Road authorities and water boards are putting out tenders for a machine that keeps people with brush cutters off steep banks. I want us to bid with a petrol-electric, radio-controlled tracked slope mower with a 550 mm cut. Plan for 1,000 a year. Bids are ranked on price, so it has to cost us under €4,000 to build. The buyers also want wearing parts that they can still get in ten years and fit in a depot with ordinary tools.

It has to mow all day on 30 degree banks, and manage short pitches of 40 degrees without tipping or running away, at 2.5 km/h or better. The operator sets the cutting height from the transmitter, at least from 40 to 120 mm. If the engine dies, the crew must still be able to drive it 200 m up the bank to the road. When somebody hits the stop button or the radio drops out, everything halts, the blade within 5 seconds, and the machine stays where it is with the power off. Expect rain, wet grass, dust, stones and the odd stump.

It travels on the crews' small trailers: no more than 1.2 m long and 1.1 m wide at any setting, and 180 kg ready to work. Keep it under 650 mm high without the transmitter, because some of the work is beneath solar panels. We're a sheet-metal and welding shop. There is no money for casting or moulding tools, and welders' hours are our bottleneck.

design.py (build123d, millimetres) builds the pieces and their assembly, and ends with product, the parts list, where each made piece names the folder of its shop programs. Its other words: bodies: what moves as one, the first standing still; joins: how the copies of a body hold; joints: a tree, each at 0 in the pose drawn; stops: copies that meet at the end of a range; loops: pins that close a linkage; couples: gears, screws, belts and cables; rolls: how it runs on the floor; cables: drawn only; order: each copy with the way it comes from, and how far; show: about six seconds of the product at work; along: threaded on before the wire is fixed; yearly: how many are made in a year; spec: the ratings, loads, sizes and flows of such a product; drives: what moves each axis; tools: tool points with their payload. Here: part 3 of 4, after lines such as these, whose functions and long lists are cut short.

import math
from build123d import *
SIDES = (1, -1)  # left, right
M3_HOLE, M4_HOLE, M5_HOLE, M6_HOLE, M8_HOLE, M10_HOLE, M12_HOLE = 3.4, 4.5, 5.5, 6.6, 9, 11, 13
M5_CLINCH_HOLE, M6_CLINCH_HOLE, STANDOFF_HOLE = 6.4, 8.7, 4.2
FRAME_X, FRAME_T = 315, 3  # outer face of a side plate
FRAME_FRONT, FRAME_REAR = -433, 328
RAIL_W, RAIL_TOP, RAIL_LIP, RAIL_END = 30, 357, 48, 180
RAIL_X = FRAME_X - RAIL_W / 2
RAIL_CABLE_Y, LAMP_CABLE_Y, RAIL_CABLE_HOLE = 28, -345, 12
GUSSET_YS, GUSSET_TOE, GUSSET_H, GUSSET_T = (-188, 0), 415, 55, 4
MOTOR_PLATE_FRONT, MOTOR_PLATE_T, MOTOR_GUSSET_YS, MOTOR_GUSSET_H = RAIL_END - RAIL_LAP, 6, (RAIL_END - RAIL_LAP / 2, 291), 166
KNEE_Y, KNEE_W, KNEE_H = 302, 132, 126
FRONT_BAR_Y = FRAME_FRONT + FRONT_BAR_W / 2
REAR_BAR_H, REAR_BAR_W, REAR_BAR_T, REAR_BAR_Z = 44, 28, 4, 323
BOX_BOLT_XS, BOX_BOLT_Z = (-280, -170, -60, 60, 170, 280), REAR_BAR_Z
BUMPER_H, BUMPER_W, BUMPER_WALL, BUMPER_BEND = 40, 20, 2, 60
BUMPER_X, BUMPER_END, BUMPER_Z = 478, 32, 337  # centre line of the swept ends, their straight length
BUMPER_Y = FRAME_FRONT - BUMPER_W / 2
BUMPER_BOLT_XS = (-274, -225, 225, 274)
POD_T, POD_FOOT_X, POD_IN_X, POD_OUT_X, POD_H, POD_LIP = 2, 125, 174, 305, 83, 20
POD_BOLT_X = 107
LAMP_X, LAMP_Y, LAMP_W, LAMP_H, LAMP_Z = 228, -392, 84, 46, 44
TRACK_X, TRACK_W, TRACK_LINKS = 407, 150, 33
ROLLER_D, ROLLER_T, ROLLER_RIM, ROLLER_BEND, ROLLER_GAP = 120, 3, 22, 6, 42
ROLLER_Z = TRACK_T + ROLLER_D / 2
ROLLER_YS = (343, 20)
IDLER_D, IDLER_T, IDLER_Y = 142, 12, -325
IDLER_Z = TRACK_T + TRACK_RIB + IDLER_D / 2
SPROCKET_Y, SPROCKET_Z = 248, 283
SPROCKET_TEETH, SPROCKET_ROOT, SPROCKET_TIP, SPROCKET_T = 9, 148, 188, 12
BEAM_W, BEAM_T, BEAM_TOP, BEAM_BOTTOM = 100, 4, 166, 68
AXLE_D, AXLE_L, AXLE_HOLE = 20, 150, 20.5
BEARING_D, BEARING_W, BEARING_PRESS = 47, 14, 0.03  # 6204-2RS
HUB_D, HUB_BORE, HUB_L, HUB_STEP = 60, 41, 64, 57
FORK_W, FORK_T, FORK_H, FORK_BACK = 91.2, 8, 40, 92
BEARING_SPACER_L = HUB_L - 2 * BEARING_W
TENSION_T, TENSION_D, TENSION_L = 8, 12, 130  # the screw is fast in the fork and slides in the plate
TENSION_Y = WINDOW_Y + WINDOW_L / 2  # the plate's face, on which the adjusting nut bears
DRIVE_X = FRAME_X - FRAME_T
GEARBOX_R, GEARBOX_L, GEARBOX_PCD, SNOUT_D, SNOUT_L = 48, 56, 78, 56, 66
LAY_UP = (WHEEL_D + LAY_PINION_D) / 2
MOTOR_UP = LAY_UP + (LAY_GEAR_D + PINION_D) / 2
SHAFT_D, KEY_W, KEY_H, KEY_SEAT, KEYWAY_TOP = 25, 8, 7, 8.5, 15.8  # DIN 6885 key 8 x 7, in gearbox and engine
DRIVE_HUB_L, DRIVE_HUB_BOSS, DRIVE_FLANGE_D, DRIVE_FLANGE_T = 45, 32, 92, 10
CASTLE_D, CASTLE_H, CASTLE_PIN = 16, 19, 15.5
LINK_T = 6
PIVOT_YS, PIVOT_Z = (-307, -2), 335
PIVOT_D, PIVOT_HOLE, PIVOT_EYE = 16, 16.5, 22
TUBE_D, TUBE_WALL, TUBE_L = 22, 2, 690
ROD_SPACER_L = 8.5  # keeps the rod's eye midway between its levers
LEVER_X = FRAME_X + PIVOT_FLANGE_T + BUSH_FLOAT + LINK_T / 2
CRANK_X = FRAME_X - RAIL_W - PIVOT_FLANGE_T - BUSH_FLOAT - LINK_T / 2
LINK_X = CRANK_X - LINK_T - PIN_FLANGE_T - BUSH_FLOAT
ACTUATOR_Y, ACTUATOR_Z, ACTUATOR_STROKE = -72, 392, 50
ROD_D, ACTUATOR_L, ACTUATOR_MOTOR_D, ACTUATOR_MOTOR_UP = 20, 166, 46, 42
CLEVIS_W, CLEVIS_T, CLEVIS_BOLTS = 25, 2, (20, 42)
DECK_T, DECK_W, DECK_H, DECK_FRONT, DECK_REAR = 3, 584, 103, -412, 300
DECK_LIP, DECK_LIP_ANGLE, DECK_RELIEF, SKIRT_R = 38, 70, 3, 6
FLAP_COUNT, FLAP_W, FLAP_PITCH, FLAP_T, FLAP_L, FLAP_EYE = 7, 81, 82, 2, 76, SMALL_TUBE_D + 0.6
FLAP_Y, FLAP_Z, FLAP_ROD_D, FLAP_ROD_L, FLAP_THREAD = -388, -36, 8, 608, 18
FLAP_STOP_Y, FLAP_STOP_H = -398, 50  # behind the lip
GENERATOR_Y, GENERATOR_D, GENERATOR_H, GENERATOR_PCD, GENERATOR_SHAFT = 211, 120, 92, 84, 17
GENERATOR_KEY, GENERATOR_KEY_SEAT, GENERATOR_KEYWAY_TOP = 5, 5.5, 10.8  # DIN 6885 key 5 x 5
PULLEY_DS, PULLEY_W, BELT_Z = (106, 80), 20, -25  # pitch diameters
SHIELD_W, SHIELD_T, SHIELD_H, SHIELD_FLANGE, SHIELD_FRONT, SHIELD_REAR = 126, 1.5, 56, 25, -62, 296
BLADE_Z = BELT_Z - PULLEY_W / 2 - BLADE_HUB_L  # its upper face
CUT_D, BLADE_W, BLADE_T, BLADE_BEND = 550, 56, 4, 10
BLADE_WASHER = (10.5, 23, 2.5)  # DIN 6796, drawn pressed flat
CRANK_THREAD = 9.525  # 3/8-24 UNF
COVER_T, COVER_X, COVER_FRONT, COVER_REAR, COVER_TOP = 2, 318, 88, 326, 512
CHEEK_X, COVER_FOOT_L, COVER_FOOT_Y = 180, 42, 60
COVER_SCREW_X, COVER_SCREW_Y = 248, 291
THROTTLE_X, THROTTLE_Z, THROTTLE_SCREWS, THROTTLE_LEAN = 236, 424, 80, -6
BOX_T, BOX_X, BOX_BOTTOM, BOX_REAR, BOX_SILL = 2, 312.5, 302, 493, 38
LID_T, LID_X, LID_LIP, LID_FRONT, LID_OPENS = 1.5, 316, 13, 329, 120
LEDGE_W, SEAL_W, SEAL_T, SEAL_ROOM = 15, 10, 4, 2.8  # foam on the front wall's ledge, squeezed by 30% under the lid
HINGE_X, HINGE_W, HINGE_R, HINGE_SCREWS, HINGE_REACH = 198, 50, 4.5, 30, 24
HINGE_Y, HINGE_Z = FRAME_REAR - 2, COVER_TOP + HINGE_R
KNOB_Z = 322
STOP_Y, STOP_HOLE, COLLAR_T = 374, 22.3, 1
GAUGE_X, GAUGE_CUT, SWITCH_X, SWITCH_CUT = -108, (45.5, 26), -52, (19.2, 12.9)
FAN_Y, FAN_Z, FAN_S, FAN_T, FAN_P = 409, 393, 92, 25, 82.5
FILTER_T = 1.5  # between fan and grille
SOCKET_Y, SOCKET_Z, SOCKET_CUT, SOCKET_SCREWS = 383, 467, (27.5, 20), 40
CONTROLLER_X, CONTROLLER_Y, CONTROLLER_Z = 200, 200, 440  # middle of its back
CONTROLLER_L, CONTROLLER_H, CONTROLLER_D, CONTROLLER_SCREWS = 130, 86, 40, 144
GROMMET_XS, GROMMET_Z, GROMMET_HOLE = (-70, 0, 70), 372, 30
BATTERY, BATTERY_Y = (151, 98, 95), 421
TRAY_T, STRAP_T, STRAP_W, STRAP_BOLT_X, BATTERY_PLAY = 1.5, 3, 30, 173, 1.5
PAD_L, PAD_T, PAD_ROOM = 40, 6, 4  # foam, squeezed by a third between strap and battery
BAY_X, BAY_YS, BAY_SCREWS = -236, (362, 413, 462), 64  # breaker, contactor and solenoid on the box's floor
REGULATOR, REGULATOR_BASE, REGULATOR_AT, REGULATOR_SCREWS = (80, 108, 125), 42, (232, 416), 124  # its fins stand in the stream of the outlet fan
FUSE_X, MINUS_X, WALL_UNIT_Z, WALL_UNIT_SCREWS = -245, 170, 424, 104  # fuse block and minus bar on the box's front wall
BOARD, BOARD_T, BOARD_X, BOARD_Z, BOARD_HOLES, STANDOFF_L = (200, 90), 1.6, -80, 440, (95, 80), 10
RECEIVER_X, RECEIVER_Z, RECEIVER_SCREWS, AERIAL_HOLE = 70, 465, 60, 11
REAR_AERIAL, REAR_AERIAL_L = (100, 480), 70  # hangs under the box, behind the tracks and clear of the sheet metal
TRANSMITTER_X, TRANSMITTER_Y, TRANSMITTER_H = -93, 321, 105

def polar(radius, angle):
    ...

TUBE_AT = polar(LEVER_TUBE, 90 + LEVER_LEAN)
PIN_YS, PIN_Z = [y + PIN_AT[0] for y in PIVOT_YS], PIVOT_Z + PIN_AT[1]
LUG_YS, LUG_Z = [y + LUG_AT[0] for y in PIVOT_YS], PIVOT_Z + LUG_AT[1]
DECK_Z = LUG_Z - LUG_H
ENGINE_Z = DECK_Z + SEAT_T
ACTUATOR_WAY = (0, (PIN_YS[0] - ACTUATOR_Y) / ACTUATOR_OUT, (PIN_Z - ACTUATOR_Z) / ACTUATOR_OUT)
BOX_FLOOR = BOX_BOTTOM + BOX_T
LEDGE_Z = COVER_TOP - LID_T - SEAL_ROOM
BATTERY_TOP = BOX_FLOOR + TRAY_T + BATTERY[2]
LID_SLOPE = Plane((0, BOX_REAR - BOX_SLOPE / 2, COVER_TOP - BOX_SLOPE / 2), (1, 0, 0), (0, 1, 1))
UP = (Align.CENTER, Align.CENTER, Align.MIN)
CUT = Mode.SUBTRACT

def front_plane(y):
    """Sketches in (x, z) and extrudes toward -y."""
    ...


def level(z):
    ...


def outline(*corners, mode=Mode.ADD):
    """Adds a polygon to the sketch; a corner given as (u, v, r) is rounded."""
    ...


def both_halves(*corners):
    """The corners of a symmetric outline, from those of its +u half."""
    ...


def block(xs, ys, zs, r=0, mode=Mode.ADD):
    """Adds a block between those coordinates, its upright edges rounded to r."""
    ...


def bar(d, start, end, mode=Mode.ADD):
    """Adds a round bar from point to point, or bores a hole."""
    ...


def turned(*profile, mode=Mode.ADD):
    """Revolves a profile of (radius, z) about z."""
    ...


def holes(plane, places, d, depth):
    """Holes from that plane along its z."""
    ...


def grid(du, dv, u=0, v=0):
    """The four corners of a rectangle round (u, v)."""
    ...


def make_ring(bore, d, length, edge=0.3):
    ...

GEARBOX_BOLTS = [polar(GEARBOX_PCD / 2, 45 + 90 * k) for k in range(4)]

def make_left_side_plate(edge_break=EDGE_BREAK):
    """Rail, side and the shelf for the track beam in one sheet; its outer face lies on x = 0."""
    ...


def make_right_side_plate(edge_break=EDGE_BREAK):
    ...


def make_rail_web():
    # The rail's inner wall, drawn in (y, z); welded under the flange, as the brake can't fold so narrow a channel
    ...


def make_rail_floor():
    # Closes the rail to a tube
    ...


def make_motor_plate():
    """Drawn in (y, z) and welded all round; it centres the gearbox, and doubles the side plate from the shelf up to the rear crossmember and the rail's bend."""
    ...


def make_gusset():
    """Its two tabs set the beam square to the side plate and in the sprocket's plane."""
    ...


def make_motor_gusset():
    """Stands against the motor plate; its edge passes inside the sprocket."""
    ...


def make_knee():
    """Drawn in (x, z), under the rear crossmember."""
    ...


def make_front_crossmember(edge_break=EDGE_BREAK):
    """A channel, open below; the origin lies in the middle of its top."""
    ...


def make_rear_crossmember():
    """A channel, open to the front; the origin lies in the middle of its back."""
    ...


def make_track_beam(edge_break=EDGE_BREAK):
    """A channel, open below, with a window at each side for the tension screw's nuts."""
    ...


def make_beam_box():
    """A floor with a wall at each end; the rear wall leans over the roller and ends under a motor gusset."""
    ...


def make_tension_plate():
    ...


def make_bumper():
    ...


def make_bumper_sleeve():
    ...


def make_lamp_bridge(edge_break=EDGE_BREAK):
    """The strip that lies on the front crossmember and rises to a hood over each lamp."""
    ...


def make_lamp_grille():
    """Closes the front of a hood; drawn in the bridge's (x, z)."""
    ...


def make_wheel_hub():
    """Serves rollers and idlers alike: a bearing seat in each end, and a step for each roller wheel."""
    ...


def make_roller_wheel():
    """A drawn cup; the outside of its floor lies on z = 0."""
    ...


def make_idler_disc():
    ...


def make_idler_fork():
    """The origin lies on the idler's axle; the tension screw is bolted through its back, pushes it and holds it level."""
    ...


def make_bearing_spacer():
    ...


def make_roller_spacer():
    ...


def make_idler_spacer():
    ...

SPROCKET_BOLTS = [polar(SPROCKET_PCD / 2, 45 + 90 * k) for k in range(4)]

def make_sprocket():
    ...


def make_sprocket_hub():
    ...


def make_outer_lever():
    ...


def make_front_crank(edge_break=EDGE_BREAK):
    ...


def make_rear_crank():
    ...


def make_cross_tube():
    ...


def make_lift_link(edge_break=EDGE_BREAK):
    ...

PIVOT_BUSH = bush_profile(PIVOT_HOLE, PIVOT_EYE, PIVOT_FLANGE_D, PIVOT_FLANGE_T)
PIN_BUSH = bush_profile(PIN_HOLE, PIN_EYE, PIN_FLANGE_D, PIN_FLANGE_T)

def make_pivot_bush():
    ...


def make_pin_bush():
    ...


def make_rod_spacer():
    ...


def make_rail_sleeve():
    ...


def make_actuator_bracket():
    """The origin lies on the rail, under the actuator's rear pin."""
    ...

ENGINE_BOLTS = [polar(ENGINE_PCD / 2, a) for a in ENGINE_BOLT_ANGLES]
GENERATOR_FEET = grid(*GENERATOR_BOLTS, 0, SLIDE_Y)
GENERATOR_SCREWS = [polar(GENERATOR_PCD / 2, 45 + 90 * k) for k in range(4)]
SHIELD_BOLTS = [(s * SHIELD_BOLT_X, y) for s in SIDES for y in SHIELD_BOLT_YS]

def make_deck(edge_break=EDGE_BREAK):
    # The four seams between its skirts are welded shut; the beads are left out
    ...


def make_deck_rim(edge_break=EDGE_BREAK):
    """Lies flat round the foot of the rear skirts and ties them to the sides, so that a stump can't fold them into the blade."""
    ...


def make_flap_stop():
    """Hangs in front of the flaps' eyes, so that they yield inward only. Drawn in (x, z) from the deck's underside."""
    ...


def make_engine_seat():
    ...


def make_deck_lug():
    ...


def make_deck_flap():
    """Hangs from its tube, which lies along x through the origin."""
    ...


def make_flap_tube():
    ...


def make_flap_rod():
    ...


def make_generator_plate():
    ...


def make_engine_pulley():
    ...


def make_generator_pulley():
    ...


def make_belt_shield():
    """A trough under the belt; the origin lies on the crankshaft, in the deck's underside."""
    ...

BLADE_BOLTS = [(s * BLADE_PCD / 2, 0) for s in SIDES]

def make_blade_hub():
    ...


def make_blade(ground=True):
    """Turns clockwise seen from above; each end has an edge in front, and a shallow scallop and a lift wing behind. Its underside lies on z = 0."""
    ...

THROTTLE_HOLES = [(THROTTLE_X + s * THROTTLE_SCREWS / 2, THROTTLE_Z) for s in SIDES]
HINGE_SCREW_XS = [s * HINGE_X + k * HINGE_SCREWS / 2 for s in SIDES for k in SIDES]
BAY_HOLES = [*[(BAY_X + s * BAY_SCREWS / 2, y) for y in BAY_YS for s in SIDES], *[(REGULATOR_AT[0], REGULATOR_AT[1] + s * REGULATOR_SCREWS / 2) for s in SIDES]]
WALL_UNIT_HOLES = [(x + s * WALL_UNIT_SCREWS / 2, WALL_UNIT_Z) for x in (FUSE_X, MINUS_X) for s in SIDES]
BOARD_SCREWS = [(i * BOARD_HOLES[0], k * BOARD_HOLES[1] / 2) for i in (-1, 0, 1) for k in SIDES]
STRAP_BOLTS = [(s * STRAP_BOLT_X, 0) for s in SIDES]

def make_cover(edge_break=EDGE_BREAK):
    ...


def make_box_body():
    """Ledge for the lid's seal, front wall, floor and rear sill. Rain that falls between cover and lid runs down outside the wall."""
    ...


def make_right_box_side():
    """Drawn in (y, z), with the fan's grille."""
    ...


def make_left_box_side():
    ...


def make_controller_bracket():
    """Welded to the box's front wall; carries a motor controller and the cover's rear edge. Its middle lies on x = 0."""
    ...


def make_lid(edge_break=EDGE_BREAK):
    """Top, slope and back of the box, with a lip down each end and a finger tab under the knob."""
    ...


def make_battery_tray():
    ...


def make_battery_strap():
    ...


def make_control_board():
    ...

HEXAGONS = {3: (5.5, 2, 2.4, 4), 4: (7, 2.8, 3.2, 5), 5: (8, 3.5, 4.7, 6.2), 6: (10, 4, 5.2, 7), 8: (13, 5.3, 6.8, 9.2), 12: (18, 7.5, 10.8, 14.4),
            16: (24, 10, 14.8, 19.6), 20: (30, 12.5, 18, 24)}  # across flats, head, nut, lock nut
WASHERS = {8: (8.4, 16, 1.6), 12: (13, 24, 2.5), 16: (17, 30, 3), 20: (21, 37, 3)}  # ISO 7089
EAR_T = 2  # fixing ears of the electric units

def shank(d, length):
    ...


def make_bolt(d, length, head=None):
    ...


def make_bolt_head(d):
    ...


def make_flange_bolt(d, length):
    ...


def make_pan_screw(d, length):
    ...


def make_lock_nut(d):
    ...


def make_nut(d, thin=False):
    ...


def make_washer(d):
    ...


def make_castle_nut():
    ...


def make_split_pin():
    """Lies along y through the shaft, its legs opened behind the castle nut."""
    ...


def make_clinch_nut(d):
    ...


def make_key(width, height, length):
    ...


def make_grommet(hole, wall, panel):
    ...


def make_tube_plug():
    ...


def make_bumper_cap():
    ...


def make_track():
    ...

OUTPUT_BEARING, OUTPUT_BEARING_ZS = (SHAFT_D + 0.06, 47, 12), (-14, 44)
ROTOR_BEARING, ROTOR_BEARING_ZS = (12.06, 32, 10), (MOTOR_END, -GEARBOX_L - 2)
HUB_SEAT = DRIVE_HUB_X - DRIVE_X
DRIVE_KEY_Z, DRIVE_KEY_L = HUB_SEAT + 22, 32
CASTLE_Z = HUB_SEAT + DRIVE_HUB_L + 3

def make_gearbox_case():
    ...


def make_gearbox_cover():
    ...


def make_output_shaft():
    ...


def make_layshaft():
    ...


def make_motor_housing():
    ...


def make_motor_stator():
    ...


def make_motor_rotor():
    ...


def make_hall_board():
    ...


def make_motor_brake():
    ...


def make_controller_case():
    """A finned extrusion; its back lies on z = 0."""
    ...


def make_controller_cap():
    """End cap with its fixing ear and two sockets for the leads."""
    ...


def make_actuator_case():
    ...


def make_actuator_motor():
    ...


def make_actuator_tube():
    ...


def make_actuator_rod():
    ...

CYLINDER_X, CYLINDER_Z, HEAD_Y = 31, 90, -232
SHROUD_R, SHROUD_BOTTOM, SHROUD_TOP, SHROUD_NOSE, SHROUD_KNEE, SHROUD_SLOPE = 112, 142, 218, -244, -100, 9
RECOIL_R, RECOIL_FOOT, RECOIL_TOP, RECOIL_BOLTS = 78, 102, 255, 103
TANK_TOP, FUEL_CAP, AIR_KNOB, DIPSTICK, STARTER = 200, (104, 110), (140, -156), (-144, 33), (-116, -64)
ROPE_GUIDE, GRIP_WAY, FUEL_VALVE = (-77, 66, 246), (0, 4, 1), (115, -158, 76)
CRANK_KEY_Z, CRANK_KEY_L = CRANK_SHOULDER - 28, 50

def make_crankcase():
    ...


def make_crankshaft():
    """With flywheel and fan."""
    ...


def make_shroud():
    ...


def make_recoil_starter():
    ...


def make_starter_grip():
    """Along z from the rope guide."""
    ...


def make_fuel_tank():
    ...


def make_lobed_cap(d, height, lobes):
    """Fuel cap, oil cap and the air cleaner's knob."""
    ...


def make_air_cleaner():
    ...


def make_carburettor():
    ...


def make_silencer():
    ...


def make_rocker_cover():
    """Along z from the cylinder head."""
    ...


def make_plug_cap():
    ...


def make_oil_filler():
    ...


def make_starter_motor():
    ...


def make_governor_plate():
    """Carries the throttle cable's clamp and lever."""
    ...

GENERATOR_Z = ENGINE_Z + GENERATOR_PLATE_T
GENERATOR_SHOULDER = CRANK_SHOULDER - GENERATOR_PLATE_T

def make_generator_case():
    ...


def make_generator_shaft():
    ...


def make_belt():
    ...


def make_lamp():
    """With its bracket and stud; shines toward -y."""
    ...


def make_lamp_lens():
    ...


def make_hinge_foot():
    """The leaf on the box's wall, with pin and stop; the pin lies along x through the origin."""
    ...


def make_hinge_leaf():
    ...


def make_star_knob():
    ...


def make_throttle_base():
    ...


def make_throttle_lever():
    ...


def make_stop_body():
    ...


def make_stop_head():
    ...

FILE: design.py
def make_stop_contacts():
    with BuildPart() as contacts:
        block((-14.75, 14.75), (-14.75, 14.75), (-19, -13), 2)
        for s in SIDES:
            block((s * 0.15, s * 9.85), (-19, 19), (-47, -19))
    return contacts.part


def make_snap_in(cut, bezel, depth):
    """A panel part with a barb at each end; the panel's face lies on z = 0."""
    w, h = cut[0] / 2 - 0.2, cut[1] / 2 - 0.2
    with BuildPart() as part:
        block((-w - bezel, w + bezel), (-h - bezel, h + bezel), (0, 2), 1)
        block((-w, w), (-h, h), (-depth, 0))
        with BuildSketch(Plane.XZ):
            outline(*both_halves((w - 0.1, -7), (w + 0.9, -LID_T - 0.5), (w + 0.9, -LID_T)))
        extrude(amount=h / 2, both=True)
    return part.part


def make_gauge():
    with BuildPart() as gauge:
        add(make_snap_in(GAUGE_CUT, 1.7, 20))
        block((-18, 18), (-9, 9), (1.2, 2), 1, CUT)
    return gauge.part


def make_main_switch():
    with BuildPart() as switch:
        add(make_snap_in(SWITCH_CUT, 1.1, 17))
        with BuildSketch(Plane.XZ):
            outline((-8, 2), (8, 2), (8, 5), (0, 3), (-8, 3))
        extrude(amount=5, both=True)
    return switch.part


def make_charge_socket():
    with BuildPart() as socket:
        with BuildSketch():
            outline(*both_halves((14, -12, 3), (SOCKET_SCREWS / 2 + 5, -4, 3), (SOCKET_SCREWS / 2 + 5, 4, 3), (14, 12, 3)))
        extrude(amount=3)
        block((-13.5, 13.5), (-9.8, 9.8), (-22, 0), 2.5)
        block((-14, 14), (-10, 10), (3, 5), 2)  # dust flap
        holes(Plane.XY, [(s * SOCKET_SCREWS / 2, 0) for s in SIDES], M3_HOLE, 3)
    return socket.part


def make_fan_frame():
    with BuildPart() as frame:
        with BuildSketch(Plane.XY, level(FAN_T - 4)):
            RectangleRounded(FAN_S, FAN_S, 4)
        extrude(amount=4)
        bar(FAN_S - 0.4, (0, 0, 0), (0, 0, FAN_T))
        for u, v in grid(FAN_P, FAN_P):
            bar(8, (u, v, 0), (u, v, FAN_T))  # ribs that bear the screws
        bar(88.2, (0, 0, 0), (0, 0, FAN_T), CUT)
        with PolarLocations(0, 2, angular_range=180):
            Box(90, 4, 3, align=UP)
        bar(37, (0, 0, 0), (0, 0, 3))
        bar(7.9, (0, 0, 3), (0, 0, 18))
        holes(Plane.XY, grid(FAN_P, FAN_P), 4.3, FAN_T)
    return frame.part


def make_fan_filter():
    # The frame; its fine mesh is left out
    with BuildPart() as frame:
        with BuildSketch():
            RectangleRounded(FAN_S, FAN_S, 4)
            Circle(FAN_S / 2 - 3, mode=CUT)
            with PolarLocations(FAN_S / 4, 3, start_angle=90):
                Rectangle(FAN_S / 2 - 2, 3)
            with Locations(*grid(FAN_P, FAN_P)):
                Circle(M4_HOLE / 2, mode=CUT)
        extrude(amount=FILTER_T)
    return frame.part


def make_fan_rotor():
    with BuildPart() as rotor:
        with Locations((0, 0, 14)):
            with PolarLocations(30, 7):
                Box(27, 24, 1.2, rotation=(42, 0, 0))
        turned((0, 3.4), (43, 3.4), (43, 24), (0, 24), mode=Mode.INTERSECT)
        turned((4, 3.2), (18.5, 3.2), (18.5, 24.5, 1.5), (0, 24.5), (0, 18.2), (4, 18.2))
    return rotor.part


# Supply and switchgear

def make_battery():
    l, w, h = BATTERY
    with BuildPart() as battery:
        block((-l / 2, l / 2), (-w / 2, w / 2), (0, h), 3)
        for s in SIDES:
            block((l / 2 - 22, l / 2 - 8), (s * 34 - 3.2, s * 34 + 3.2), (h, h + 5))  # M5 terminals
    return battery.part


def make_battery_pad():
    # Along z from the strap; drawn as squeezed, 0.3 into the battery
    with BuildPart() as pad:
        block((-STRAP_W / 2, STRAP_W / 2), (-PAD_L / 2, PAD_L / 2), (0, PAD_ROOM + 0.3), 3)
    return pad.part


def make_lid_seal():
    with BuildPart() as seal:
        block((BOX_T - BOX_X, BOX_X - BOX_T), (0, SEAL_W), (0, SEAL_T))
    return seal.part


def ears(pitch, width=16, turn=0):
    with BuildSketch() as strap:
        SlotOverall(pitch + width, width, rotation=turn)
        with PolarLocations(pitch / 2, 2, start_angle=turn):
            Circle(M5_HOLE / 2, mode=CUT)
    extrude(strap.sketch, amount=EAR_T)


def studs(z):
    """Two M6 terminals with their nuts."""
    with Locations(*[(s * 12, 0, z) for s in SIDES]):
        Cylinder(3, 14, align=UP)
        Cylinder(5.5, 5, align=UP)


def make_contactor():
    with BuildPart() as contactor:
        ears(BAY_SCREWS)
        block((-22, 22), (-21, 21), (0, 52), 5)
        studs(52)
    return contactor.part


def make_starter_solenoid():
    with BuildPart() as solenoid:
        ears(BAY_SCREWS, 20)
        bar(40, (0, 0, 0), (0, 0, 32))
        block((-23, 23), (-21, 21), (32, 35), 4)
        block((-21, 21), (-18, 18), (35, 48), 5)
        studs(48)
    return solenoid.part


def make_breaker():
    with BuildPart() as breaker:
        ears(BAY_SCREWS)
        block((-23, 23), (-24, 24), (0, 30), 4)
        block((-10, 10), (12, 20), (30, 38), 2)  # lever that also isolates the battery
        studs(30)
    return breaker.part


def make_regulator():
    """A potted base under eleven fins along x."""
    length, width, height = REGULATOR
    with BuildPart() as regulator:
        ears(REGULATOR_SCREWS, turn=90)
        block((-length / 2, length / 2), (-width / 2, width / 2), (0, REGULATOR_BASE), 2)
        with Locations(*[(0, 10 * k, REGULATOR_BASE) for k in range(-5, 6)]):
            Box(length, 2.5, height - REGULATOR_BASE, align=UP)
    return regulator.part


FUSE_STUDS = {"charger": -35, "generator": -21, "feed": -7, "supply": 7, "switched feed": 21, "power": 35}
MINUS_STUDS, SHUNT_AT, WALL_STUD_L = (-35, -21, -7, 7, 35), 21, 22


def make_fuse_block():
    """Three fused ways hang on the feed from the breaker, a fourth on the feed from the contactor."""
    with BuildPart() as fuses:
        ears(WALL_UNIT_SCREWS)
        block((-44, 44), (-14, 30), (0, 12), 3)
        block((-44, 44), (8, 30), (12, 14), 3)  # lid over the links
        for u in FUSE_STUDS.values():
            bar(5, (-u, 0, 12), (-u, 0, WALL_STUD_L))
    return fuses.part


def make_minus_bar():
    """The battery's stud lies beyond a shunt."""
    with BuildPart() as minus:
        ears(WALL_UNIT_SCREWS)
        block((-44, 44), (-9, 9), (0, 12), 2)
        block((-SHUNT_AT - 7, 7 - SHUNT_AT), (-6, 6), (12, WALL_STUD_L - 2))
        for u in MINUS_STUDS:
            bar(5, (-u, 0, 12), (-u, 0, WALL_STUD_L))
    return minus.part


def make_tilt_sensor():
    with BuildPart() as sensor:
        block((-11, 11), (-8, 8), (0, 4), 1)
    return sensor.part


def make_receiver():
    with BuildPart() as receiver:
        ears(RECEIVER_SCREWS, 12)
        block((-23, 23), (-17, 17), (0, 15), 3)
        turned((0, 0), (0, -85), (3.5, -85, 2), (5, -10), (5, 0))  # its front aerial goes out through the wall
    return receiver.part


def make_rear_aerial():
    """A rubber whip along z on a threaded stub."""
    with BuildPart() as aerial:
        turned((0, 0), (6, 0), (6, 12), (4.5, 16), (3.5, REAR_AERIAL_L, 2), (0, REAR_AERIAL_L))
        shank(6, 10)
    return aerial.part


# Transmitter; it stands on z = 0

STICKS, BUTTONS = ((-12, 54), (-12, -52)), ((-22, 0), (14, 0), (14, 22))


def make_transmitter_case():
    with BuildPart() as case:
        for z, w, l, r in ((0, 104, 186, 14), (45, 114, 190, 20), (TRANSMITTER_H - 12, 126, 196, 28)):
            with BuildSketch(level(z)):
                RectangleRounded(w, l, r)
        loft(ruled=True)
        block((-66, 66), (-101, 101), (TRANSMITTER_H - 12, TRANSMITTER_H), 30)
        block((-61, 61), (-96, 96), (TRANSMITTER_H - 6, TRANSMITTER_H), 26, CUT)
        with BuildSketch(front_plane(-76)):  # recess for the key switch
            outline((-26, -1), (26, -1), (26, 58, 24), (-26, 58, 24))
        extrude(amount=30, mode=CUT)
        block((-78, -60), (-58, -42), (TRANSMITTER_H - 22, TRANSMITTER_H - 14), 2)  # eye for the strap
    return case.part


def make_transmitter_panel():
    top = TRANSMITTER_H - 3
    with BuildPart() as panel:
        block((-61, 61), (-96, 96), (top - 3, top), 26)
        for u, v in STICKS:
            with Locations((u, v, top)):
                Cone(26, 22, 4, align=UP)
                Box(12, 28, 7, align=UP)
        with Locations(*[(40, 20 * k, top) for k in range(-3, 4)]):
            Cylinder(6, 5, align=UP)
            Cone(3.5, 2.5, 20, align=UP)  # toggle switches in their boots
    return panel.part


def make_transmitter_stick():
    with BuildPart() as stick:
        turned((0, 0), (2.5, 0), (2.5, 16), (4.5, 16), (4.5, 34, 1.5), (0, 34))
    return stick.part


def make_transmitter_button():
    with BuildPart() as button:
        turned((0, 0), (9, 0), (9, 4), (6.5, 5), (6.5, 8, 1.5), (0, 8))
    return button.part


def make_transmitter_key():
    with BuildPart() as key:
        with BuildSketch():
            outline((-25, 2), (25, 2), (25, 57, 24), (-25, 57, 24))
        extrude(amount=1.5)
        bar(22, (0, 30, 0), (0, 30, 7))
        block((-3, 3), (16, 44), (7, 18), 2)
    return key.part


def make_transmitter_guard():
    """A saddle-shaped rail that rises over both ends and comes down to the case at its sides."""
    h = TRANSMITTER_H
    half = [(-65, 18, h + 7), (-70, 76, h + 26), (-61, 110, h + 50), (-2, 116, h + 56), (54, 104, h + 48), (67, 70, h + 28), (65, 18, h + 7)]
    with BuildPart() as guard:
        for s in SIDES:
            line = Edge.make_spline([Vector(x, s * y, z) for x, y, z in half], [Vector(0, s, 0), Vector(0, -s, 0)])
            with BuildSketch(Plane(line @ 0, z_dir=line % 0)):
                Circle(6.5)
            sweep(path=line)
        for s in SIDES:
            block((s * 58, s * 72), (-24, 24), (h, h + 14), 3)
    return guard.part


# Places; left copies come first

def facing(way, x, y, z):
    """z points that way; y points up, or, on an upright z, x stays x."""
    across = Vector(0, 0, 1).cross(Vector(way)) if way[:2] != (0, 0) else (1, 0, 0)
    return Plane((x, y, z), across, way).location


def sideways(way, x, y, z):
    return facing((way, 0, 0), x, y, z)


def outward(side, x, y, z):
    return sideways(side, side * x, y, z)


def inward(side, x, y, z):
    return sideways(-side, side * x, y, z)


def on_axles(wheels, reach):
    """Both ends of each axle, that far from the wheel's middle, looking away from it."""
    return [sideways(k, x + k * reach, y, z) for x, y, z in wheels for k in SIDES]


def keyed(seat, z):
    return Plane((seat, 0, z), (0, 0, 1), (1, 0, 0)).location


FORWARD, REARWARD, UPWARD, DOWNWARD = (0, -1, 0), (0, 1, 0), (0, 0, 1), (0, 0, -1)
FLIP = Rot(0, 180, 0)
ROLLERS = [(s * TRACK_X, y, ROLLER_Z) for s in SIDES for y in ROLLER_YS]
IDLERS = [(s * TRACK_X, IDLER_Y, IDLER_Z) for s in SIDES]
AXLES = [(1 if x > 0 else -1, y, z) for x, y, z in ROLLERS + IDLERS]
GEARBOXES = [outward(s, DRIVE_X, SPROCKET_Y, SPROCKET_Z) for s in SIDES]
MOTORS = [gearbox * Pos(0, MOTOR_UP) for gearbox in GEARBOXES]
SPROCKET_SEAT = HUB_SEAT + DRIVE_HUB_BOSS - SPROCKET_T
ACTUATORS = [Plane((s * RAIL_X, ACTUATOR_Y, ACTUATOR_Z), (1, 0, 0), ACTUATOR_WAY).location for s in SIDES]
PIVOTS = [(s, y) for y in PIVOT_YS for s in SIDES]  # front pair, rear pair
ROD_SPACERS = [(s, x) for s in SIDES for x in (CRANK_X + LINK_T / 2, LEVER_X - LINK_T / 2 - ROD_SPACER_L)]
PINS = [(s, y, z) for ys, z in ((PIN_YS, PIN_Z), (LUG_YS, LUG_Z)) for y in ys for s in SIDES]  # link pins, then deck pins
PIVOT_BUSH_L, PIN_BUSH_L = PIVOT_BUSH[-1][1], PIN_BUSH[-1][1]
INNER_BUSH_END, OUTER_BUSH_END = FRAME_X - RAIL_W - PIVOT_BUSH_L, FRAME_X + PIVOT_BUSH_L
PIN_BUSH_END = CRANK_X - LINK_T / 2 - PIN_BUSH_L
RAIL_GROMMETS = ((UPWARD, RAIL_CABLE_Y, RAIL_TOP), (DOWNWARD, LAMP_CABLE_Y, RAIL_TOP - RAIL_LIP))
CLEVIS_SCREWS = [(s * RAIL_X, ACTUATOR_Y + y) for s in SIDES for y in CLEVIS_BOLTS]
FLAP_XS = [(k - (FLAP_COUNT - 1) / 2) * FLAP_PITCH for k in range(FLAP_COUNT)]
ENGINE, GENERATOR = Pos(0, 0, ENGINE_Z), Pos(0, GENERATOR_Y, GENERATOR_Z)
PULLEY_Z, BLADE_UNDERSIDE = DECK_Z + BELT_Z - PULLEY_W / 2, DECK_Z + BLADE_Z - BLADE_T
BOX_WALL, BOX_INSIDE = FRAME_REAR + BOX_T, BOX_X - BOX_T
FAN_INSIDE = BOX_INSIDE - FILTER_T - FAN_T
M8_WASHER_T = WASHERS[8][2]
CONTROLLERS = [facing(FORWARD, s * CONTROLLER_X, CONTROLLER_Y, CONTROLLER_Z) for s in SIDES]
CONTROLLER_EARS = [place * Rot(0, 0, turn) for place in CONTROLLERS for turn in (0, 180)]
BOARD_PLACE = facing(REARWARD, BOARD_X, FRAME_REAR + STANDOFF_L, BOARD_Z)
RECEIVER = facing(REARWARD, RECEIVER_X, BOX_WALL, RECEIVER_Z)
FANS = [sideways(-1, FAN_INSIDE + FAN_T, FAN_Y, FAN_Z), sideways(-1, -FAN_INSIDE, FAN_Y, FAN_Z)]  # both blow toward +x
PADS = [place for s in SIDES for place in (facing(DOWNWARD, s * BATTERY[0] / 2, BATTERY_Y, BATTERY_TOP + PAD_ROOM) * Rot(0, 0, 90),
                                           inward(s, BATTERY[0] + PAD_ROOM, BATTERY_Y, BATTERY_TOP - PAD_L))]
SOCKET = outward(1, BOX_X, SOCKET_Y, SOCKET_Z)

STOP = Pos(0, STOP_Y, COVER_TOP + COLLAR_T)
THROTTLE = facing(FORWARD, THROTTLE_X, COVER_FRONT, THROTTLE_Z)
TRANSMITTER = Pos(TRANSMITTER_X, TRANSMITTER_Y, COVER_TOP)

if __name__ == "__main__":
    pan_screw = {size: make_pan_screw(*size) for size in ((3, 6), (3, 10), (4, 35), (5, 10), (5, 12), (6, 10))}
    flange_bolt = {size: make_flange_bolt(*size) for size in ((6, 12), (6, 16), (8, 16), (8, 20), (8, 35), (10, 30))}
    bolt = {size: make_bolt(*size) for size in ((8, 35), (8, 50), (8, 90), (TENSION_D, TENSION_L), (PIVOT_D, 70), (PIVOT_D, 80), (AXLE_D, AXLE_L))}
    lock_nut = {d: make_lock_nut(d) for d in HEXAGONS}
    washer = {d: make_washer(d) for d in WASHERS}
    track, hub, roller_wheel, flap = make_track(), make_wheel_hub(), make_roller_wheel(), make_deck_flap()
    assembly = Compound(children=[
        Pos(FRAME_X, 0, 0) * make_left_side_plate(),  # Left side plate-1
        Pos(-FRAME_X, 0, 0) * make_right_side_plate(),  # Right side plate-1
        *[sideways(1, s * (FRAME_X - RAIL_W + FRAME_T / 2) - FRAME_T / 2, 0, 0) * make_rail_web() for s in SIDES],  # Rail web
        *[Pos(s * RAIL_X, 0, RAIL_TOP - RAIL_LIP) * make_rail_floor() for s in SIDES],  # Rail floor
        Pos(0, FRONT_BAR_Y, RAIL_TOP) * make_front_crossmember(),  # Front crossmember-1
        Pos(0, FRAME_REAR, REAR_BAR_Z) * make_rear_crossmember(),  # Rear crossmember-1
        *[sideways(1, s * (FRAME_X + MOTOR_PLATE_T / 2), 0, 0) * make_motor_plate() for s in SIDES],  # Motor plate
        *[facing((0, -s, 0), 0, y, 0) * make_gusset() for s in SIDES for y in GUSSET_YS],  # Gusset
        *[facing((0, -s, 0), 0, y, 0) * make_motor_gusset() for s in SIDES for y in MOTOR_GUSSET_YS],  # Motor gusset
        *[facing((0, -s, 0), 0, KNEE_Y, 0) * make_knee() for s in SIDES],  # Knee
        *[Pos(s * TRACK_X, 0, 0) * make_track_beam() for s in SIDES],  # Track beam
        *[Pos(s * TRACK_X, 0, 0) * make_beam_box() for s in SIDES],  # Beam box
        *[facing(REARWARD, s * TRACK_X, TENSION_Y, IDLER_Z) * make_tension_plate() for s in SIDES],  # Tension plate
        Pos(0, BUMPER_Y, BUMPER_Z) * make_bumper(),  # Bumper-1
        *[facing(REARWARD, s * BUMPER_X, BUMPER_Y + BUMPER_BEND + BUMPER_END, BUMPER_Z) * make_bumper_cap() for s in SIDES],  # Bumper cap
        *[facing(FORWARD, x, FRAME_FRONT, BUMPER_Z) * make_bumper_sleeve() for x in BUMPER_BOLT_XS],  # Bumper sleeve
        *[facing(FORWARD, x, FRAME_FRONT - BUMPER_W, BUMPER_Z) * flange_bolt[8, 35] for x in BUMPER_BOLT_XS],  # Bumper bolt
        *[facing(REARWARD, x, FRAME_FRONT + FRAME_T, BUMPER_Z) * lock_nut[8] for x in BUMPER_BOLT_XS],  # Bumper nut
        Pos(0, FRONT_BAR_Y, RAIL_TOP) * make_lamp_bridge(),  # Lamp bridge-1
        *[facing((0, -s, 0), 0, FRAME_FRONT + POD_T / 2, RAIL_TOP) * make_lamp_grille() for s in SIDES],  # Lamp grille
        *[Pos(s * POD_BOLT_X, FRONT_BAR_Y, RAIL_TOP + POD_T) * flange_bolt[8, 16] for s in SIDES],  # Bridge bolt
        *[facing(DOWNWARD, s * POD_BOLT_X, FRONT_BAR_Y, RAIL_TOP - FRAME_T) * lock_nut[8] for s in SIDES],  # Bridge nut
        *[Pos(s * LAMP_X, LAMP_Y, RAIL_TOP) * make_lamp() for s in SIDES],  # Lamp
        *[Pos(s * LAMP_X, LAMP_Y, RAIL_TOP) * make_lamp_lens() for s in SIDES],  # Lamp lens
        *[facing(DOWNWARD, s * LAMP_X, LAMP_Y, RAIL_TOP - FRAME_T) * lock_nut[8] for s in SIDES],  # Lamp nut

        *[sideways(1, s * TRACK_X, 0, 0) * track for s in SIDES],  # Track
        *[sideways(1, *at) * hub for at in ROLLERS + IDLERS],  # Wheel hub
        *[place * roller_wheel for place in on_axles(ROLLERS, ROLLER_GAP / 2)],  # Roller wheel
        *[sideways(1, *at) * make_idler_disc() for at in IDLERS],  # Idler disc
        *[place * make_ring(AXLE_D, 28.6, BEARING_W) for place in on_axles(ROLLERS + IDLERS, BEARING_SPACER_L / 2)],  # Bearing inner ring
        *[place * make_ring(29.2, BEARING_D, BEARING_W) for place in on_axles(ROLLERS + IDLERS, BEARING_SPACER_L / 2)],  # Bearing outer ring
        *[sideways(1, x - BEARING_SPACER_L / 2, y, z) * make_bearing_spacer() for x, y, z in ROLLERS + IDLERS],  # Bearing spacer
        *[place * make_roller_spacer() for place in on_axles(ROLLERS, HUB_L / 2)],  # Roller spacer
        *[place * make_idler_spacer() for place in on_axles(IDLERS, HUB_L / 2)],  # Idler spacer
        *[Pos(*at) * make_idler_fork() for at in IDLERS],  # Idler fork
        *[outward(s, TRACK_X + BEAM_W / 2, y, z) * bolt[AXLE_D, AXLE_L] for s, y, z in AXLES],  # Axle bolt
        *[inward(s, TRACK_X - BEAM_W / 2, y, z) * washer[AXLE_D] for s, y, z in AXLES],  # Axle washer
        *[inward(s, TRACK_X - BEAM_W / 2 - WASHERS[AXLE_D][2], y, z) * lock_nut[AXLE_D] for s, y, z in AXLES],  # Axle nut
        *[facing(FORWARD, x, y + FORK_BACK - FORK_T, z) * bolt[TENSION_D, TENSION_L] for x, y, z in IDLERS],  # Tension screw
        *[facing(REARWARD, x, y + FORK_BACK, z) * make_nut(TENSION_D) for x, y, z in IDLERS],  # Fork nut
        *[facing(FORWARD, x, TENSION_Y, z) * make_nut(TENSION_D) for x, y, z in IDLERS],  # Adjusting nut
        *[facing(FORWARD, x, TENSION_Y - HEXAGONS[TENSION_D][2], z) * make_nut(TENSION_D, thin=True) for x, y, z in IDLERS],  # Tension nut

        *[place * make_gearbox_case() for place in GEARBOXES],  # Gearbox case
        *[place * make_gearbox_cover() for place in GEARBOXES],  # Gearbox cover
        *[place * make_output_shaft() for place in GEARBOXES],  # Output shaft
        *[place * Pos(0, 0, z) * make_ring(*OUTPUT_BEARING) for place in GEARBOXES for z in OUTPUT_BEARING_ZS],  # Output bearing
        *[place * Pos(0, 0, SNOUT_L - 8) * make_ring(32.06, 47, 7) for place in GEARBOXES],  # Shaft seal
        *[place * Pos(0, LAY_UP) * make_layshaft() for place in GEARBOXES],  # Layshaft
        *[place * make_motor_housing() for place in MOTORS],  # Motor housing
        *[place * make_motor_stator() for place in MOTORS],  # Motor stator
        *[place * make_motor_rotor() for place in MOTORS],  # Motor rotor
        *[place * Pos(0, 0, z) * make_ring(*ROTOR_BEARING) for place in MOTORS for z in ROTOR_BEARING_ZS],  # Rotor bearing
        *[place * make_hall_board() for place in MOTORS],  # Hall sensor board
        *[place * make_motor_brake() for place in MOTORS],  # Motor brake
        *[place * Pos(u, v, FRAME_T + MOTOR_PLATE_T) * flange_bolt[8, 20] for place in GEARBOXES for u, v in GEARBOX_BOLTS],  # Gearbox bolt
        *[place * keyed(KEY_SEAT, DRIVE_KEY_Z) * make_key(KEY_W, KEY_H, DRIVE_KEY_L) for place in GEARBOXES],  # Drive key
        *[place * Pos(0, 0, HUB_SEAT) * make_sprocket_hub() for place in GEARBOXES],  # Sprocket hub
        *[place * Pos(0, 0, SPROCKET_SEAT) * make_sprocket() for place in GEARBOXES],  # Sprocket
        *[place * Pos(u, v, SPROCKET_SEAT) * FLIP * flange_bolt[8, 20] for place in GEARBOXES for u, v in SPROCKET_BOLTS],  # Sprocket bolt
        *[place * Pos(0, 0, HUB_SEAT + DRIVE_HUB_L) * washer[CASTLE_D] for place in GEARBOXES],  # Hub washer
        *[place * Pos(0, 0, CASTLE_Z) * make_castle_nut() for place in GEARBOXES],  # Castle nut
        *[place * Pos(0, 0, CASTLE_Z + CASTLE_PIN) * make_split_pin() for place in GEARBOXES],  # Split pin

        *[outward(s, FRAME_X - RAIL_W + FRAME_T, y, PIVOT_Z) * make_rail_sleeve() for s, y in PIVOTS],  # Rail sleeve
        *[inward(s, FRAME_X - RAIL_W, y, PIVOT_Z) * make_pivot_bush() for s, y in PIVOTS],  # Crank bush
        *[outward(s, FRAME_X, y, PIVOT_Z) * make_pivot_bush() for s, y in PIVOTS[:2]],  # Lever bush
        *[outward(s, OUTER_BUSH_END + WASHERS[PIVOT_D][2], y, PIVOT_Z) * bolt[PIVOT_D, 80] for s, y in PIVOTS[:2]],  # Front pivot bolt
        *[outward(s, FRAME_X + WASHERS[PIVOT_D][2], y, PIVOT_Z) * bolt[PIVOT_D, 70] for s, y in PIVOTS[2:]],  # Rear pivot bolt
        *[outward(s, OUTER_BUSH_END if y == PIVOT_YS[0] else FRAME_X, y, PIVOT_Z) * washer[PIVOT_D] for s, y in PIVOTS],  # Outer pivot washer
        *[inward(s, INNER_BUSH_END, y, PIVOT_Z) * washer[PIVOT_D] for s, y in PIVOTS],  # Inner pivot washer
        *[inward(s, INNER_BUSH_END - WASHERS[PIVOT_D][2], y, PIVOT_Z) * lock_nut[PIVOT_D] for s, y in PIVOTS],  # Pivot nut
        sideways(1, 0, PIVOT_YS[0] + TUBE_AT[0], PIVOT_Z + TUBE_AT[1]) * make_cross_tube(),  # Cross tube-1
        *[outward(s, TUBE_L / 2, PIVOT_YS[0] + TUBE_AT[0], PIVOT_Z + TUBE_AT[1]) * make_tube_plug() for s in SIDES],  # Tube plug
        *[sideways(1, s * LEVER_X, y, PIVOT_Z) * make_outer_lever() for s, y in PIVOTS[:2]],  # Outer lever
        *[sideways(1, s * CRANK_X, y, PIVOT_Z) * make_front_crank() for s, y in PIVOTS[:2]],  # Front crank
        *[sideways(1, s * CRANK_X, y, PIVOT_Z) * make_rear_crank() for s, y in PIVOTS[2:]],  # Rear crank
        *[sideways(1, s * LINK_X, PIN_YS[0], PIN_Z) * make_lift_link() for s in SIDES],  # Lift link
        *[inward(s, CRANK_X - LINK_T / 2, y, z) * make_pin_bush() for s, y, z in PINS],  # Pin bush
        *[inward(s, PIN_BUSH_END, y, z) * washer[8] for s, y, z in PINS],  # Pin washer
        *[outward(s, LEVER_X + LINK_T / 2 + M8_WASHER_T, y, z) * bolt[8, 90] for s, y, z in PINS[:2]],  # Rod pin
        *[outward(s, x, y, z) * washer[8] for x in (LEVER_X + LINK_T / 2, PIN_BUSH_END - 2 * M8_WASHER_T) for s, y, z in PINS[:2]],  # Rod washer
        *[outward(s, x, PIN_YS[0], PIN_Z) * make_rod_spacer() for s, x in ROD_SPACERS],  # Rod spacer
        *[inward(s, PIN_BUSH_END - M8_WASHER_T, y, z) * bolt[8, 35] for s, y, z in PINS[2:]],  # Crank pin
        *[(inward(s, PIN_BUSH_END - 2 * M8_WASHER_T, y, z) if k < 2 else outward(s, CRANK_X + LINK_T / 2, y, z)) * lock_nut[8] for k, (s, y, z) in enumerate(PINS)],  # Pin nut
        *[Pos(s * RAIL_X, ACTUATOR_Y, RAIL_TOP) * make_actuator_bracket() for s in SIDES],  # Actuator bracket
        *[Pos(x, y, RAIL_TOP + CLEVIS_T) * flange_bolt[6, 16] for x, y in CLEVIS_SCREWS],  # Bracket bolt
        *[facing(DOWNWARD, x, y, RAIL_TOP - FRAME_T) * make_clinch_nut(6) for x, y in CLEVIS_SCREWS],  # Bracket nut
        *[place * make_actuator_case() for place in ACTUATORS],  # Actuator case
        *[place * Pos(0, ACTUATOR_MOTOR_UP) * make_actuator_motor() for place in ACTUATORS],  # Actuator motor
        *[place * make_actuator_tube() for place in ACTUATORS],  # Actuator tube
        *[place * make_actuator_rod() for place in ACTUATORS],  # Actuator rod
        *[inward(s, RAIL_X - CLEVIS_W / 2 - M8_WASHER_T, ACTUATOR_Y, ACTUATOR_Z) * bolt[8, 50] for s in SIDES],  # Actuator pin
        *[outward(s, x, ACTUATOR_Y, ACTUATOR_Z) * washer[8] for x in (RAIL_X - CLEVIS_W / 2 - M8_WASHER_T, RAIL_X + CLEVIS_W / 2) for s in SIDES],  # Actuator washer
        *[outward(s, RAIL_X + CLEVIS_W / 2 + M8_WASHER_T, ACTUATOR_Y, ACTUATOR_Z) * lock_nut[8] for s in SIDES],  # Actuator nut

        Pos(0, 0, DECK_Z) * make_deck(),  # Deck-1
        Pos(0, 0, DECK_Z - DECK_H + SKIRT_R) * make_deck_rim(),  # Deck rim-1
        facing(FORWARD, 0, FLAP_STOP_Y, DECK_Z - DECK_T) * make_flap_stop(),  # Flap stop-1
        Pos(0, 0, DECK_Z) * make_engine_seat(),  # Engine seat-1
        *[sideways(1, s * LINK_X, y, z) * make_deck_lug() for s, y, z in PINS[4:]],  # Deck lug
        *[Pos(x, FLAP_Y, DECK_Z + FLAP_Z) * flap for x in FLAP_XS],  # Deck flap
        sideways(1, 0, FLAP_Y, DECK_Z + FLAP_Z) * make_flap_tube(),  # Flap tube-1
        sideways(1, 0, FLAP_Y, DECK_Z + FLAP_Z) * make_flap_rod(),  # Flap rod-1
        *[outward(s, DECK_W / 2, FLAP_Y, DECK_Z + FLAP_Z) * lock_nut[FLAP_ROD_D] for s in SIDES],  # Flap rod nut
        ENGINE * make_crankcase(),  # Crankcase-1
        ENGINE * make_crankshaft(),  # Crankshaft-1
        ENGINE * make_shroud(),  # Engine shroud-1
        ENGINE * make_recoil_starter(),  # Recoil starter-1
        *[ENGINE * Pos(*polar(RECOIL_BOLTS, a), SHROUD_TOP + 4) * make_bolt_head(6) for a in (30, 150, 270)],  # Recoil bolt
        ENGINE * Plane(ROPE_GUIDE, z_dir=GRIP_WAY, x_dir=(1, 0, 0)).location * make_starter_grip(),  # Starter grip-1
        ENGINE * make_fuel_tank(),  # Fuel tank-1
        ENGINE * Pos(*FUEL_CAP, TANK_TOP + 6) * make_lobed_cap(60, 22, 8),  # Fuel cap-1
        ENGINE * make_oil_filler(),  # Oil filler-1
        ENGINE * Pos(*DIPSTICK, 166) * make_lobed_cap(40, 16, 6),  # Oil cap-1
        ENGINE * make_air_cleaner(),  # Air cleaner-1
        ENGINE * Pos(*AIR_KNOB, SHROUD_BOTTOM + 68) * make_lobed_cap(40, 10, 8),  # Air cleaner knob-1
        ENGINE * make_carburettor(),  # Carburettor-1
        ENGINE * make_silencer(),  # Silencer-1
        ENGINE * facing(FORWARD, CYLINDER_X, HEAD_Y, CYLINDER_Z) * make_rocker_cover(),  # Rocker cover-1
        ENGINE * make_plug_cap(),  # Plug cap-1
        ENGINE * Pos(*STARTER) * make_starter_motor(),  # Starter motor-1
        ENGINE * make_governor_plate(),  # Governor plate-1
        *[facing(DOWNWARD, x, y, DECK_Z - DECK_T) * flange_bolt[10, 30] for x, y in ENGINE_BOLTS],  # Engine bolt
        ENGINE * keyed(KEY_SEAT, CRANK_KEY_Z) * make_key(KEY_W, KEY_H, CRANK_KEY_L),  # Crank key-1
        Pos(0, 0, PULLEY_Z) * make_engine_pulley(),  # Engine pulley-1
        facing(DOWNWARD, 0, 0, PULLEY_Z) * make_blade_hub(),  # Blade hub-1
        Pos(0, 0, BLADE_UNDERSIDE) * make_blade(),  # Blade-1
        *[facing(DOWNWARD, x, y, BLADE_UNDERSIDE) * flange_bolt[8, 16] for x, y in BLADE_BOLTS],  # Blade bolt
        facing(DOWNWARD, 0, 0, BLADE_UNDERSIDE) * make_ring(*BLADE_WASHER),  # Blade washer-1
        facing(DOWNWARD, 0, 0, BLADE_UNDERSIDE - BLADE_WASHER[2]) * make_bolt(CRANK_THREAD, 31.8, (14.3, 6)),  # Crank bolt-1
        Pos(0, GENERATOR_Y, ENGINE_Z) * make_generator_plate(),  # Generator plate-1
        GENERATOR * make_generator_case(),  # Generator-1
        GENERATOR * make_generator_shaft(),  # Generator shaft-1
        *[facing(DOWNWARD, u, GENERATOR_Y + v, ENGINE_Z) * flange_bolt[6, 16] for u, v in GENERATOR_SCREWS],  # Generator screw
        *[Pos(x, y, GENERATOR_Z) * flange_bolt[8, 16] for x, y in GENERATOR_FEET],  # Generator plate bolt
        GENERATOR * keyed(GENERATOR_KEY_SEAT, GENERATOR_SHOULDER - 9.5) * make_key(GENERATOR_KEY, GENERATOR_KEY, 16),  # Generator key-1
        Pos(0, GENERATOR_Y, PULLEY_Z) * make_generator_pulley(),  # Generator pulley-1
        facing(DOWNWARD, 0, GENERATOR_Y, PULLEY_Z) * washer[12],  # Generator washer-1
        facing(DOWNWARD, 0, GENERATOR_Y, PULLEY_Z - WASHERS[12][2]) * lock_nut[12],  # Generator nut-1
        Pos(0, 0, DECK_Z + BELT_Z) * make_belt(),  # Generator belt-1
        Pos(0, 0, DECK_Z - DECK_T) * make_belt_shield(),  # Belt shield-1
        *[facing(DOWNWARD, x, y, DECK_Z - DECK_T - SHIELD_T) * flange_bolt[6, 12] for x, y in SHIELD_BOLTS],  # Shield bolt

        Pos(0, 0, 0) * make_box_body(),  # Box body-1
        sideways(1, BOX_X - BOX_T / 2, 0, 0) * make_left_box_side(),  # Left box side-1
        sideways(1, BOX_T / 2 - BOX_X, 0, 0) * make_right_box_side(),  # Right box side-1
        *[Pos(s * CONTROLLER_X, 0, 0) * make_controller_bracket() for s in SIDES],  # Controller bracket
        *[facing(REARWARD, x, BOX_WALL, BOX_BOLT_Z) * flange_bolt[8, 20] for x in BOX_BOLT_XS],  # Box bolt
        *[facing(FORWARD, x, FRAME_REAR - REAR_BAR_T, BOX_BOLT_Z) * lock_nut[8] for x in BOX_BOLT_XS],  # Box nut
        *[facing(REARWARD, x, BOX_WALL, HINGE_Z - HINGE_REACH) * make_clinch_nut(5) for x in HINGE_SCREW_XS],  # Hinge clinch nut
        *[facing(DOWNWARD, s * COVER_SCREW_X, COVER_SCREW_Y, COVER_TOP - COVER_T - BOX_T) * make_clinch_nut(6) for s in SIDES],  # Cover clinch nut
        facing(FORWARD, 0, BOX_REAR - LID_T - BOX_T, KNOB_Z) * make_clinch_nut(6),  # Knob clinch nut-1
        *[BOARD_PLACE * Pos(u, v, -STANDOFF_L) * make_ring(3, STANDOFF_HOLE, STANDOFF_L, 0.1) for u, v in BOARD_SCREWS],  # Standoff
        BOARD_PLACE * make_control_board(),  # Control board-1
        BOARD_PLACE * Pos(0, 0, BOARD_T) * make_tilt_sensor(),  # Tilt sensor-1
        *[BOARD_PLACE * Pos(u, v, BOARD_T) * pan_screw[3, 6] for u, v in BOARD_SCREWS],  # Board screw
        RECEIVER * make_receiver(),  # Receiver-1
        *[RECEIVER * Pos(s * RECEIVER_SCREWS / 2, 0, EAR_T) * pan_screw[5, 12] for s in SIDES],  # Receiver screw
        *[RECEIVER * Pos(s * RECEIVER_SCREWS / 2, 0, -BOX_T) * FLIP * lock_nut[5] for s in SIDES],  # Receiver nut
        facing(DOWNWARD, *REAR_AERIAL, BOX_BOTTOM) * make_rear_aerial(),  # Rear aerial-1
        Pos(*REAR_AERIAL, BOX_FLOOR) * make_nut(6, thin=True),  # Aerial nut-1
        facing(REARWARD, FUSE_X, BOX_WALL, WALL_UNIT_Z) * make_fuse_block(),  # Fuse block-1
        facing(REARWARD, MINUS_X, BOX_WALL, WALL_UNIT_Z) * make_minus_bar(),  # Minus bar-1
        *[facing(REARWARD, x, BOX_WALL + EAR_T, z) * pan_screw[5, 12] for x, z in WALL_UNIT_HOLES],  # Wall screw
        *[facing(FORWARD, x, FRAME_REAR, z) * lock_nut[5] for x, z in WALL_UNIT_HOLES],  # Wall nut
        *[facing(REARWARD, x, BOX_WALL, GROMMET_Z) * make_grommet(GROMMET_HOLE, 3, BOX_T) for x in GROMMET_XS],  # Grommet
        *[facing(way, s * RAIL_X, y, z) * make_grommet(RAIL_CABLE_HOLE, 2, FRAME_T) for way, y, z in RAIL_GROMMETS for s in SIDES],  # Rail grommet
        *[place * make_controller_case() for place in CONTROLLERS],  # Motor controller
        *[place * make_controller_cap() for place in CONTROLLER_EARS],  # Controller cap
        *[place * Pos(CONTROLLER_SCREWS / 2, 0, EAR_T) * pan_screw[5, 12] for place in CONTROLLER_EARS],  # Controller screw
        *[place * Pos(CONTROLLER_SCREWS / 2, 0, -BOX_T) * FLIP * lock_nut[5] for place in CONTROLLER_EARS],  # Controller nut
        Pos(BAY_X, BAY_YS[1], BOX_FLOOR) * make_contactor(),  # Contactor-1
        Pos(BAY_X, BAY_YS[2], BOX_FLOOR) * make_starter_solenoid(),  # Starter solenoid-1
        Pos(BAY_X, BAY_YS[0], BOX_FLOOR) * make_breaker(),  # Circuit breaker-1
        Pos(*REGULATOR_AT, BOX_FLOOR) * make_regulator(),  # Charge regulator-1
        *[Pos(x, y, BOX_FLOOR + EAR_T) * pan_screw[5, 12] for x, y in BAY_HOLES],  # Switchgear screw
        *[facing(DOWNWARD, x, y, BOX_BOTTOM) * lock_nut[5] for x, y in BAY_HOLES],  # Switchgear nut
        *[place * make_fan_frame() for place in FANS],  # Fan frame
        *[place * make_fan_rotor() for place in FANS],  # Fan rotor
        *[inward(s, BOX_INSIDE, FAN_Y, FAN_Z) * make_fan_filter() for s in SIDES],  # Fan filter
        *[outward(s, BOX_X, y, z) * pan_screw[4, 35] for s in SIDES for y, z in grid(FAN_P, FAN_P, FAN_Y, FAN_Z)],  # Fan screw
        *[inward(s, FAN_INSIDE, y, z) * lock_nut[4] for s in SIDES for y, z in grid(FAN_P, FAN_P, FAN_Y, FAN_Z)],  # Fan nut
        SOCKET * make_charge_socket(),  # Charge socket-1
        *[SOCKET * Pos(s * SOCKET_SCREWS / 2, 0, 3) * pan_screw[3, 10] for s in SIDES],  # Socket screw
        *[SOCKET * Pos(s * SOCKET_SCREWS / 2, 0, -BOX_T) * FLIP * lock_nut[3] for s in SIDES],  # Socket nut
        Pos(0, BATTERY_Y, BOX_FLOOR) * make_battery_tray(),  # Battery tray-1
        *[Pos(s * BATTERY[0] / 2, BATTERY_Y, BOX_FLOOR + TRAY_T) * Rot(0, 0, 90 - 90 * s) * make_battery() for s in SIDES],  # Battery
        *[place * make_battery_pad() for place in PADS],  # Battery pad
        Pos(0, BATTERY_Y, BOX_FLOOR + TRAY_T) * make_battery_strap(),  # Battery strap-1
        *[Pos(x, BATTERY_Y, BOX_FLOOR + TRAY_T + STRAP_T) * flange_bolt[6, 16] for x, _ in STRAP_BOLTS],  # Strap bolt
        *[facing(DOWNWARD, x, BATTERY_Y, BOX_BOTTOM) * lock_nut[6] for x, _ in STRAP_BOLTS],  # Strap nut
        Pos(0, FRAME_REAR + 2 * BOX_T, LEDGE_Z) * make_lid_seal(),  # Lid seal-1
        Pos(0, 0, 0) * make_lid(),  # Lid-1
        *[Pos(s * HINGE_X, HINGE_Y, HINGE_Z) * make_hinge_foot() for s in SIDES],  # Hinge foot
        *[Pos(s * HINGE_X, HINGE_Y, HINGE_Z) * make_hinge_leaf() for s in SIDES],  # Hinge leaf
        *[facing(FORWARD, x, HINGE_Y - 2, HINGE_Z - HINGE_REACH) * pan_screw[5, 10] for x in HINGE_SCREW_XS],  # Hinge screw

        *[facing(DOWNWARD, x, HINGE_Y + HINGE_REACH, COVER_TOP - LID_T) * lock_nut[5] for x in HINGE_SCREW_XS],  # Hinge nut
        facing(REARWARD, 0, BOX_REAR, KNOB_Z) * make_star_knob(),  # Lid knob-1
        Pos(0, STOP_Y, COVER_TOP) * make_ring(STOP_HOLE, 60, COLLAR_T),  # Stop collar-1
        STOP * make_stop_body(),  # Stop button body-1
        STOP * make_stop_head(),  # Stop button head-1
        facing(DOWNWARD, 0, STOP_Y, COVER_TOP - LID_T) * make_ring(22, 29, 6),  # Stop button nut-1
        STOP * make_stop_contacts(),  # Stop button contacts-1
        LID_SLOPE.location * Pos(GAUGE_X, 0) * make_gauge(),  # Battery gauge-1
        LID_SLOPE.location * Pos(SWITCH_X, 0) * make_main_switch(),  # Main switch-1
        Pos(0, 0, 0) * make_cover(),  # Cover-1
        *[Pos(s * RAIL_X, COVER_FOOT_Y, RAIL_TOP + COVER_T) * flange_bolt[6, 16] for s in SIDES],  # Cover bolt
        *[facing(DOWNWARD, s * RAIL_X, COVER_FOOT_Y, RAIL_TOP - FRAME_T) * make_clinch_nut(6) for s in SIDES],  # Cover nut
        *[Pos(s * COVER_SCREW_X, COVER_SCREW_Y, COVER_TOP) * pan_screw[6, 10] for s in SIDES],  # Cover screw
        THROTTLE * make_throttle_base(),  # Throttle base-1
        THROTTLE * Rot(0, 0, THROTTLE_LEAN) * make_throttle_lever(),  # Throttle lever-1
        *[facing(FORWARD, x, COVER_FRONT - EAR_T, z) * pan_screw[5, 12] for x, z in THROTTLE_HOLES],  # Throttle screw
        *[facing(REARWARD, x, COVER_FRONT + COVER_T, z) * lock_nut[5] for x, z in THROTTLE_HOLES],  # Throttle nut

        TRANSMITTER * make_transmitter_case(),  # Transmitter case-1
        TRANSMITTER * make_transmitter_guard(),  # Transmitter guard-1
        TRANSMITTER * make_transmitter_panel(),  # Transmitter panel-1
        *[TRANSMITTER * Pos(u, v, TRANSMITTER_H + 4) * make_transmitter_stick() for u, v in STICKS],  # Transmitter stick
        *[TRANSMITTER * Pos(u, v, TRANSMITTER_H - 3) * make_transmitter_button() for u, v in BUTTONS],  # Transmitter button
        TRANSMITTER * facing(FORWARD, 0, -76, 0) * make_transmitter_key(),  # Transmitter key-1
    ])
